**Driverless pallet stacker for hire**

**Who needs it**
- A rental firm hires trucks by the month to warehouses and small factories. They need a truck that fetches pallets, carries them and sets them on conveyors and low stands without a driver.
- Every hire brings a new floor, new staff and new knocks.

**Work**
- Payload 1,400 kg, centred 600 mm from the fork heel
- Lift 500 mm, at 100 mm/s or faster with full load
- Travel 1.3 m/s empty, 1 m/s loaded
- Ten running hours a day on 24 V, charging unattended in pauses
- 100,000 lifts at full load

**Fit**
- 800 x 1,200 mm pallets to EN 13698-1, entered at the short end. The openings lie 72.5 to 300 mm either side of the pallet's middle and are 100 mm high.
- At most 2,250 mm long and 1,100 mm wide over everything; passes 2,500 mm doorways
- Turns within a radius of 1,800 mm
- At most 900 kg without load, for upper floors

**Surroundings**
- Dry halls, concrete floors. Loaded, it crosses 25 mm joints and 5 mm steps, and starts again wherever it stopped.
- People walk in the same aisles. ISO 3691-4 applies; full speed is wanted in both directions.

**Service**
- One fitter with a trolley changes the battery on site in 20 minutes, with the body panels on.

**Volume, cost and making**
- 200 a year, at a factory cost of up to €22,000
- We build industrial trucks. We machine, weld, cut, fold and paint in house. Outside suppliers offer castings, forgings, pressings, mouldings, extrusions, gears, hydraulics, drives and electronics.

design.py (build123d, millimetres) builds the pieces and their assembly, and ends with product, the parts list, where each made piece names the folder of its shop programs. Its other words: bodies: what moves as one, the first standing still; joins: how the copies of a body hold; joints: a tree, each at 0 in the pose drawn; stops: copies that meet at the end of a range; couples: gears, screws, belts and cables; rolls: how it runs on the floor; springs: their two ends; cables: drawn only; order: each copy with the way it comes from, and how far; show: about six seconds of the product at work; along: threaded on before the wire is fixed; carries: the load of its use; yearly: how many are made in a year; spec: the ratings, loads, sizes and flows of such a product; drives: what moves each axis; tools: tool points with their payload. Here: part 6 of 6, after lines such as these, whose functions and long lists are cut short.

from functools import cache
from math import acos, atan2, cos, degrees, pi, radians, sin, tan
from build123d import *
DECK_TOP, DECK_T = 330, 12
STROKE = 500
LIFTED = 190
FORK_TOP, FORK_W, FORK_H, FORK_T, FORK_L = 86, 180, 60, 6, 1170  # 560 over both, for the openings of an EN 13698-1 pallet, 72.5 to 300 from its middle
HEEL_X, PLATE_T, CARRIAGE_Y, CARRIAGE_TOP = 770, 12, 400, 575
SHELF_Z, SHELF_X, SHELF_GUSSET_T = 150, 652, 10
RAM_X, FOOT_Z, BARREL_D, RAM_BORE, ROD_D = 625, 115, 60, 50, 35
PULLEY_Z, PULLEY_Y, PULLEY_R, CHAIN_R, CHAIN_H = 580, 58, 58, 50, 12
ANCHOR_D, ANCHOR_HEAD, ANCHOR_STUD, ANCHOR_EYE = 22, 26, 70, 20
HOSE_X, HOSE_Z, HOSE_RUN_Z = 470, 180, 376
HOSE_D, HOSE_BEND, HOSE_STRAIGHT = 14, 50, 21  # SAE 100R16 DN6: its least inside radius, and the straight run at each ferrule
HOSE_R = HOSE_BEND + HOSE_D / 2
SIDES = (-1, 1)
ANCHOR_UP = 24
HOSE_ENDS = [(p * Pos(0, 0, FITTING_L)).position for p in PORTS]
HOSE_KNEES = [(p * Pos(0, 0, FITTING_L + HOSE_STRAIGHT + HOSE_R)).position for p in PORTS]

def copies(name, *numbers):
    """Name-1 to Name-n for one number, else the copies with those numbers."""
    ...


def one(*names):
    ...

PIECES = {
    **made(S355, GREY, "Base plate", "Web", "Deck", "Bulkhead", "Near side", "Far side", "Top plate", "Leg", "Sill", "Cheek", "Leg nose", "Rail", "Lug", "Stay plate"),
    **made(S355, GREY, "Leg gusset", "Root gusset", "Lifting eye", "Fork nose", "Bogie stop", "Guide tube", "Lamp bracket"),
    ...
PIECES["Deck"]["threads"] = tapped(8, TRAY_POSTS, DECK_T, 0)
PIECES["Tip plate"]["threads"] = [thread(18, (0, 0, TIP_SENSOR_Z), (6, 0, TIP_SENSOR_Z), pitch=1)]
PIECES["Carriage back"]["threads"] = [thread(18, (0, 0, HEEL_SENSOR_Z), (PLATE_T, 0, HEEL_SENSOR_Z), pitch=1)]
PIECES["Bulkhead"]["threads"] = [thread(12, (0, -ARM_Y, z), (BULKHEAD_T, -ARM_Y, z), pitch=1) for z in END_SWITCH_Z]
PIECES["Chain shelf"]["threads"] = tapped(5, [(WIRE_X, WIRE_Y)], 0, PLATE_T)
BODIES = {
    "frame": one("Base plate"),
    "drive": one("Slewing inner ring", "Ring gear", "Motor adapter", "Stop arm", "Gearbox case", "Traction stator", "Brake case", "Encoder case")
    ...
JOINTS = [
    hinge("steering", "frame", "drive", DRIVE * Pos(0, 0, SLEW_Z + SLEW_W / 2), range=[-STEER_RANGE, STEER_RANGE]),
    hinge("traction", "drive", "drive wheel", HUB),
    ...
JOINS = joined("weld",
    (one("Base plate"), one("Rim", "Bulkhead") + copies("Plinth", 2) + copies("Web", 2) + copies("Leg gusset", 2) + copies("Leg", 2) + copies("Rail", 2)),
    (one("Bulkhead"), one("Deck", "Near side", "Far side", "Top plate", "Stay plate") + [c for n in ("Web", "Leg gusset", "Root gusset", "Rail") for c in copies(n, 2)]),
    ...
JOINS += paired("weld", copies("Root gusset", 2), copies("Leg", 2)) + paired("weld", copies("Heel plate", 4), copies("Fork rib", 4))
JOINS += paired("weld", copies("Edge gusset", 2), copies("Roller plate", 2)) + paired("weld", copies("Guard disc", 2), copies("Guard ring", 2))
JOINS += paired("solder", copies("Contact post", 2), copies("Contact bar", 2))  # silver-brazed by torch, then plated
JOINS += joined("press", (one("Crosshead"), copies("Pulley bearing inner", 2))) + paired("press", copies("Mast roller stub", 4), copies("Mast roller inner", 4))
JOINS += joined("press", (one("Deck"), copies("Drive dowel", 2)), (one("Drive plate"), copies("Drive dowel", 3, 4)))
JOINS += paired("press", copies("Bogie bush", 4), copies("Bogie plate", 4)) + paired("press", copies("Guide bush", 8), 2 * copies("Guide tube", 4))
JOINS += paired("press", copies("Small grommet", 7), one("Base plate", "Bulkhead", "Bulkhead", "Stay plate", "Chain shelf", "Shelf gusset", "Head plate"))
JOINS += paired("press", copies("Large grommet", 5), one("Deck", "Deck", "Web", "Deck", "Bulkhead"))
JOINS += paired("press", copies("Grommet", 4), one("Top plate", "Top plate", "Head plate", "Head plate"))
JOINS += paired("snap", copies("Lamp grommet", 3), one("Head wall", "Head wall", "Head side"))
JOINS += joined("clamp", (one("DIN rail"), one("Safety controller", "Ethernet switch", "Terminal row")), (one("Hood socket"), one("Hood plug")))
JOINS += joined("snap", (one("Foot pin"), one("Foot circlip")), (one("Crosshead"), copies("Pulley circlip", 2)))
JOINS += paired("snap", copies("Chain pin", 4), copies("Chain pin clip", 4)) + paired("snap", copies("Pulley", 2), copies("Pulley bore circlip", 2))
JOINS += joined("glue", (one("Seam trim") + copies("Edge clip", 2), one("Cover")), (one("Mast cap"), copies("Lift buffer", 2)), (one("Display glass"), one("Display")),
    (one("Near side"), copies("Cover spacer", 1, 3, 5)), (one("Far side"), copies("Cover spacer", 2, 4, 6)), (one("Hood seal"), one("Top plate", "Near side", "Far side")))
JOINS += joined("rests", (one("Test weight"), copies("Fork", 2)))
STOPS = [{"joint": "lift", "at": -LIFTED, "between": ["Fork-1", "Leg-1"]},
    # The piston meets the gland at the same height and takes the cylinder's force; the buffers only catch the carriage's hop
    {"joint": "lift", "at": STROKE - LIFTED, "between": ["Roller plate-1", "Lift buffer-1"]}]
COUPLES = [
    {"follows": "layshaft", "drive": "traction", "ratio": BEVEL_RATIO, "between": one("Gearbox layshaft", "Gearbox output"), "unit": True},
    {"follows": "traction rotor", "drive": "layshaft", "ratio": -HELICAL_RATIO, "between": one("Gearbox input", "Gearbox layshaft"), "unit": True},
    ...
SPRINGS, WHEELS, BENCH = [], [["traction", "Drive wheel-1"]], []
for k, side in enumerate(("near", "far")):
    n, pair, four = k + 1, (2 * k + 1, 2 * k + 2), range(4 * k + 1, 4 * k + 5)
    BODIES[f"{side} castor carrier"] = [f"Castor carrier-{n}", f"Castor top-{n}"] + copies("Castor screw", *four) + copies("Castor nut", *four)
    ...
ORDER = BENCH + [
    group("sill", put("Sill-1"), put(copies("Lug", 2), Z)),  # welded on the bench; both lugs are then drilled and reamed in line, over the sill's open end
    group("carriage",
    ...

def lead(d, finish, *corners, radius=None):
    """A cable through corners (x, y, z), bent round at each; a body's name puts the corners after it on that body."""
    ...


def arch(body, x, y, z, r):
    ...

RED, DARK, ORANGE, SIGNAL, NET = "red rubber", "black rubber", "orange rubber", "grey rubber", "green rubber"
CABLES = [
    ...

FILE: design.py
    lead(HOSE_D, DARK, HOSE_ENDS[1], HOSE_KNEES[1], (HOSE_KNEES[1].X, HOSE_KNEES[1].Y, HOSE_RUN_Z), *[(HOSE_KNEES[0].X, y, HOSE_RUN_Z) for y in (HOSE_KNEES[1].Y, 0)],
        HOSE_KNEES[0], HOSE_ENDS[0], radius=HOSE_R),  # compact two-wire hose SAE 100R16 DN6 with G3/8 swivel ends, 21 MPa
]
for s in SIDES:  # leaf chains LH0844, 44.5 kN against 7.5 kN of load; each is one chain, drawn as two round cables
    over, eye = arch("ram", RAM_X, s * PULLEY_Y, PULLEY_Z + LIFTED / 2, CHAIN_R), ANCHOR_UP + ANCHOR_HEAD
    CABLES += [{"d": CHAIN_H, "finish": "blackened steel", "through": [["frame", [RAM_X - CHAIN_R, s * PULLEY_Y, DECK_TOP + eye], [0, 0, 1]], *over[:3]]},
               {"d": CHAIN_H, "finish": "blackened steel", "through": [*over[2:], ["carriage", [RAM_X + CHAIN_R, s * PULLEY_Y, LIFTED + SHELF_Z + PLATE_T + eye], [0, 0, -1]]]}]

product = {
    "name": "Slim driverless pallet stacker",
    "yearly": 200,
    "pieces": PIECES,
    "bodies": BODIES,
    "joins": JOINS,
    "joints": JOINTS,
    "stops": STOPS,
    "couples": COUPLES,
    "springs": SPRINGS,
    "cables": CABLES,
    "rolls": {"along": [-1, 0, 0], "wheels": WHEELS},
    "drives": [
        # 4.8 N m (14 peak) x 24 x 0.92; 3000 rpm is 1.5 m/s
        {"joint": "traction", "by": one("Traction stator", "Traction rotor"), "rated": 105, "peak": 300, "speed": 750, "brake": True},
        # 1.27 N m (3.2 peak) x 35 x 5 x 0.87
        {"joint": "steering", "by": one("Steering stator", "Steering rotor"), "rated": 190, "peak": 480, "speed": 100},
        # Rated: 2.2 kW x 0.88 x 0.95 at 115 mm/s. Peak: 50 bore at the relief's 19 MPa x 0.95, halved by the chains
        # The cylinder acts on the ram, and its brake is the pack's check valve
        {"joint": "lift", "by": one("Cylinder barrel", "Cylinder rod"), "rated": 16000, "peak": 17500, "speed": 115, "brake": True},
    ],
    "tools": [{"on": "Fork-1", "at": [HEEL_X + 600, 0, FORK_TOP + LIFTED], "payload_kg": 1400}],
    "order": ORDER,
    "show": [
        {"move": {"roll": 600, "lift": -100}, "seconds": 1.5},
        {"move": {"lift": STROKE - LIFTED}, "seconds": 2},
        {"move": {"steering": 80}, "seconds": 0.8},
        {"move": {"steering": 0, "lift": 0}, "seconds": 1.4},
        {"move": {"roll": 0}, "seconds": 1.3},
    ],
    "carries": [{"on": copies("Fork", 2), "newtons": 13700}],
    "spec": {
        "grams": 700000,
        "size": [None, None, 2240],
        "volts": 24,
        "run_hours": 10,
        "work": [{"drive": "lift", "by": "fluid", "out": "lift", "travel": STROKE, "newtons": 0, "rated": 16000}],
    },
}
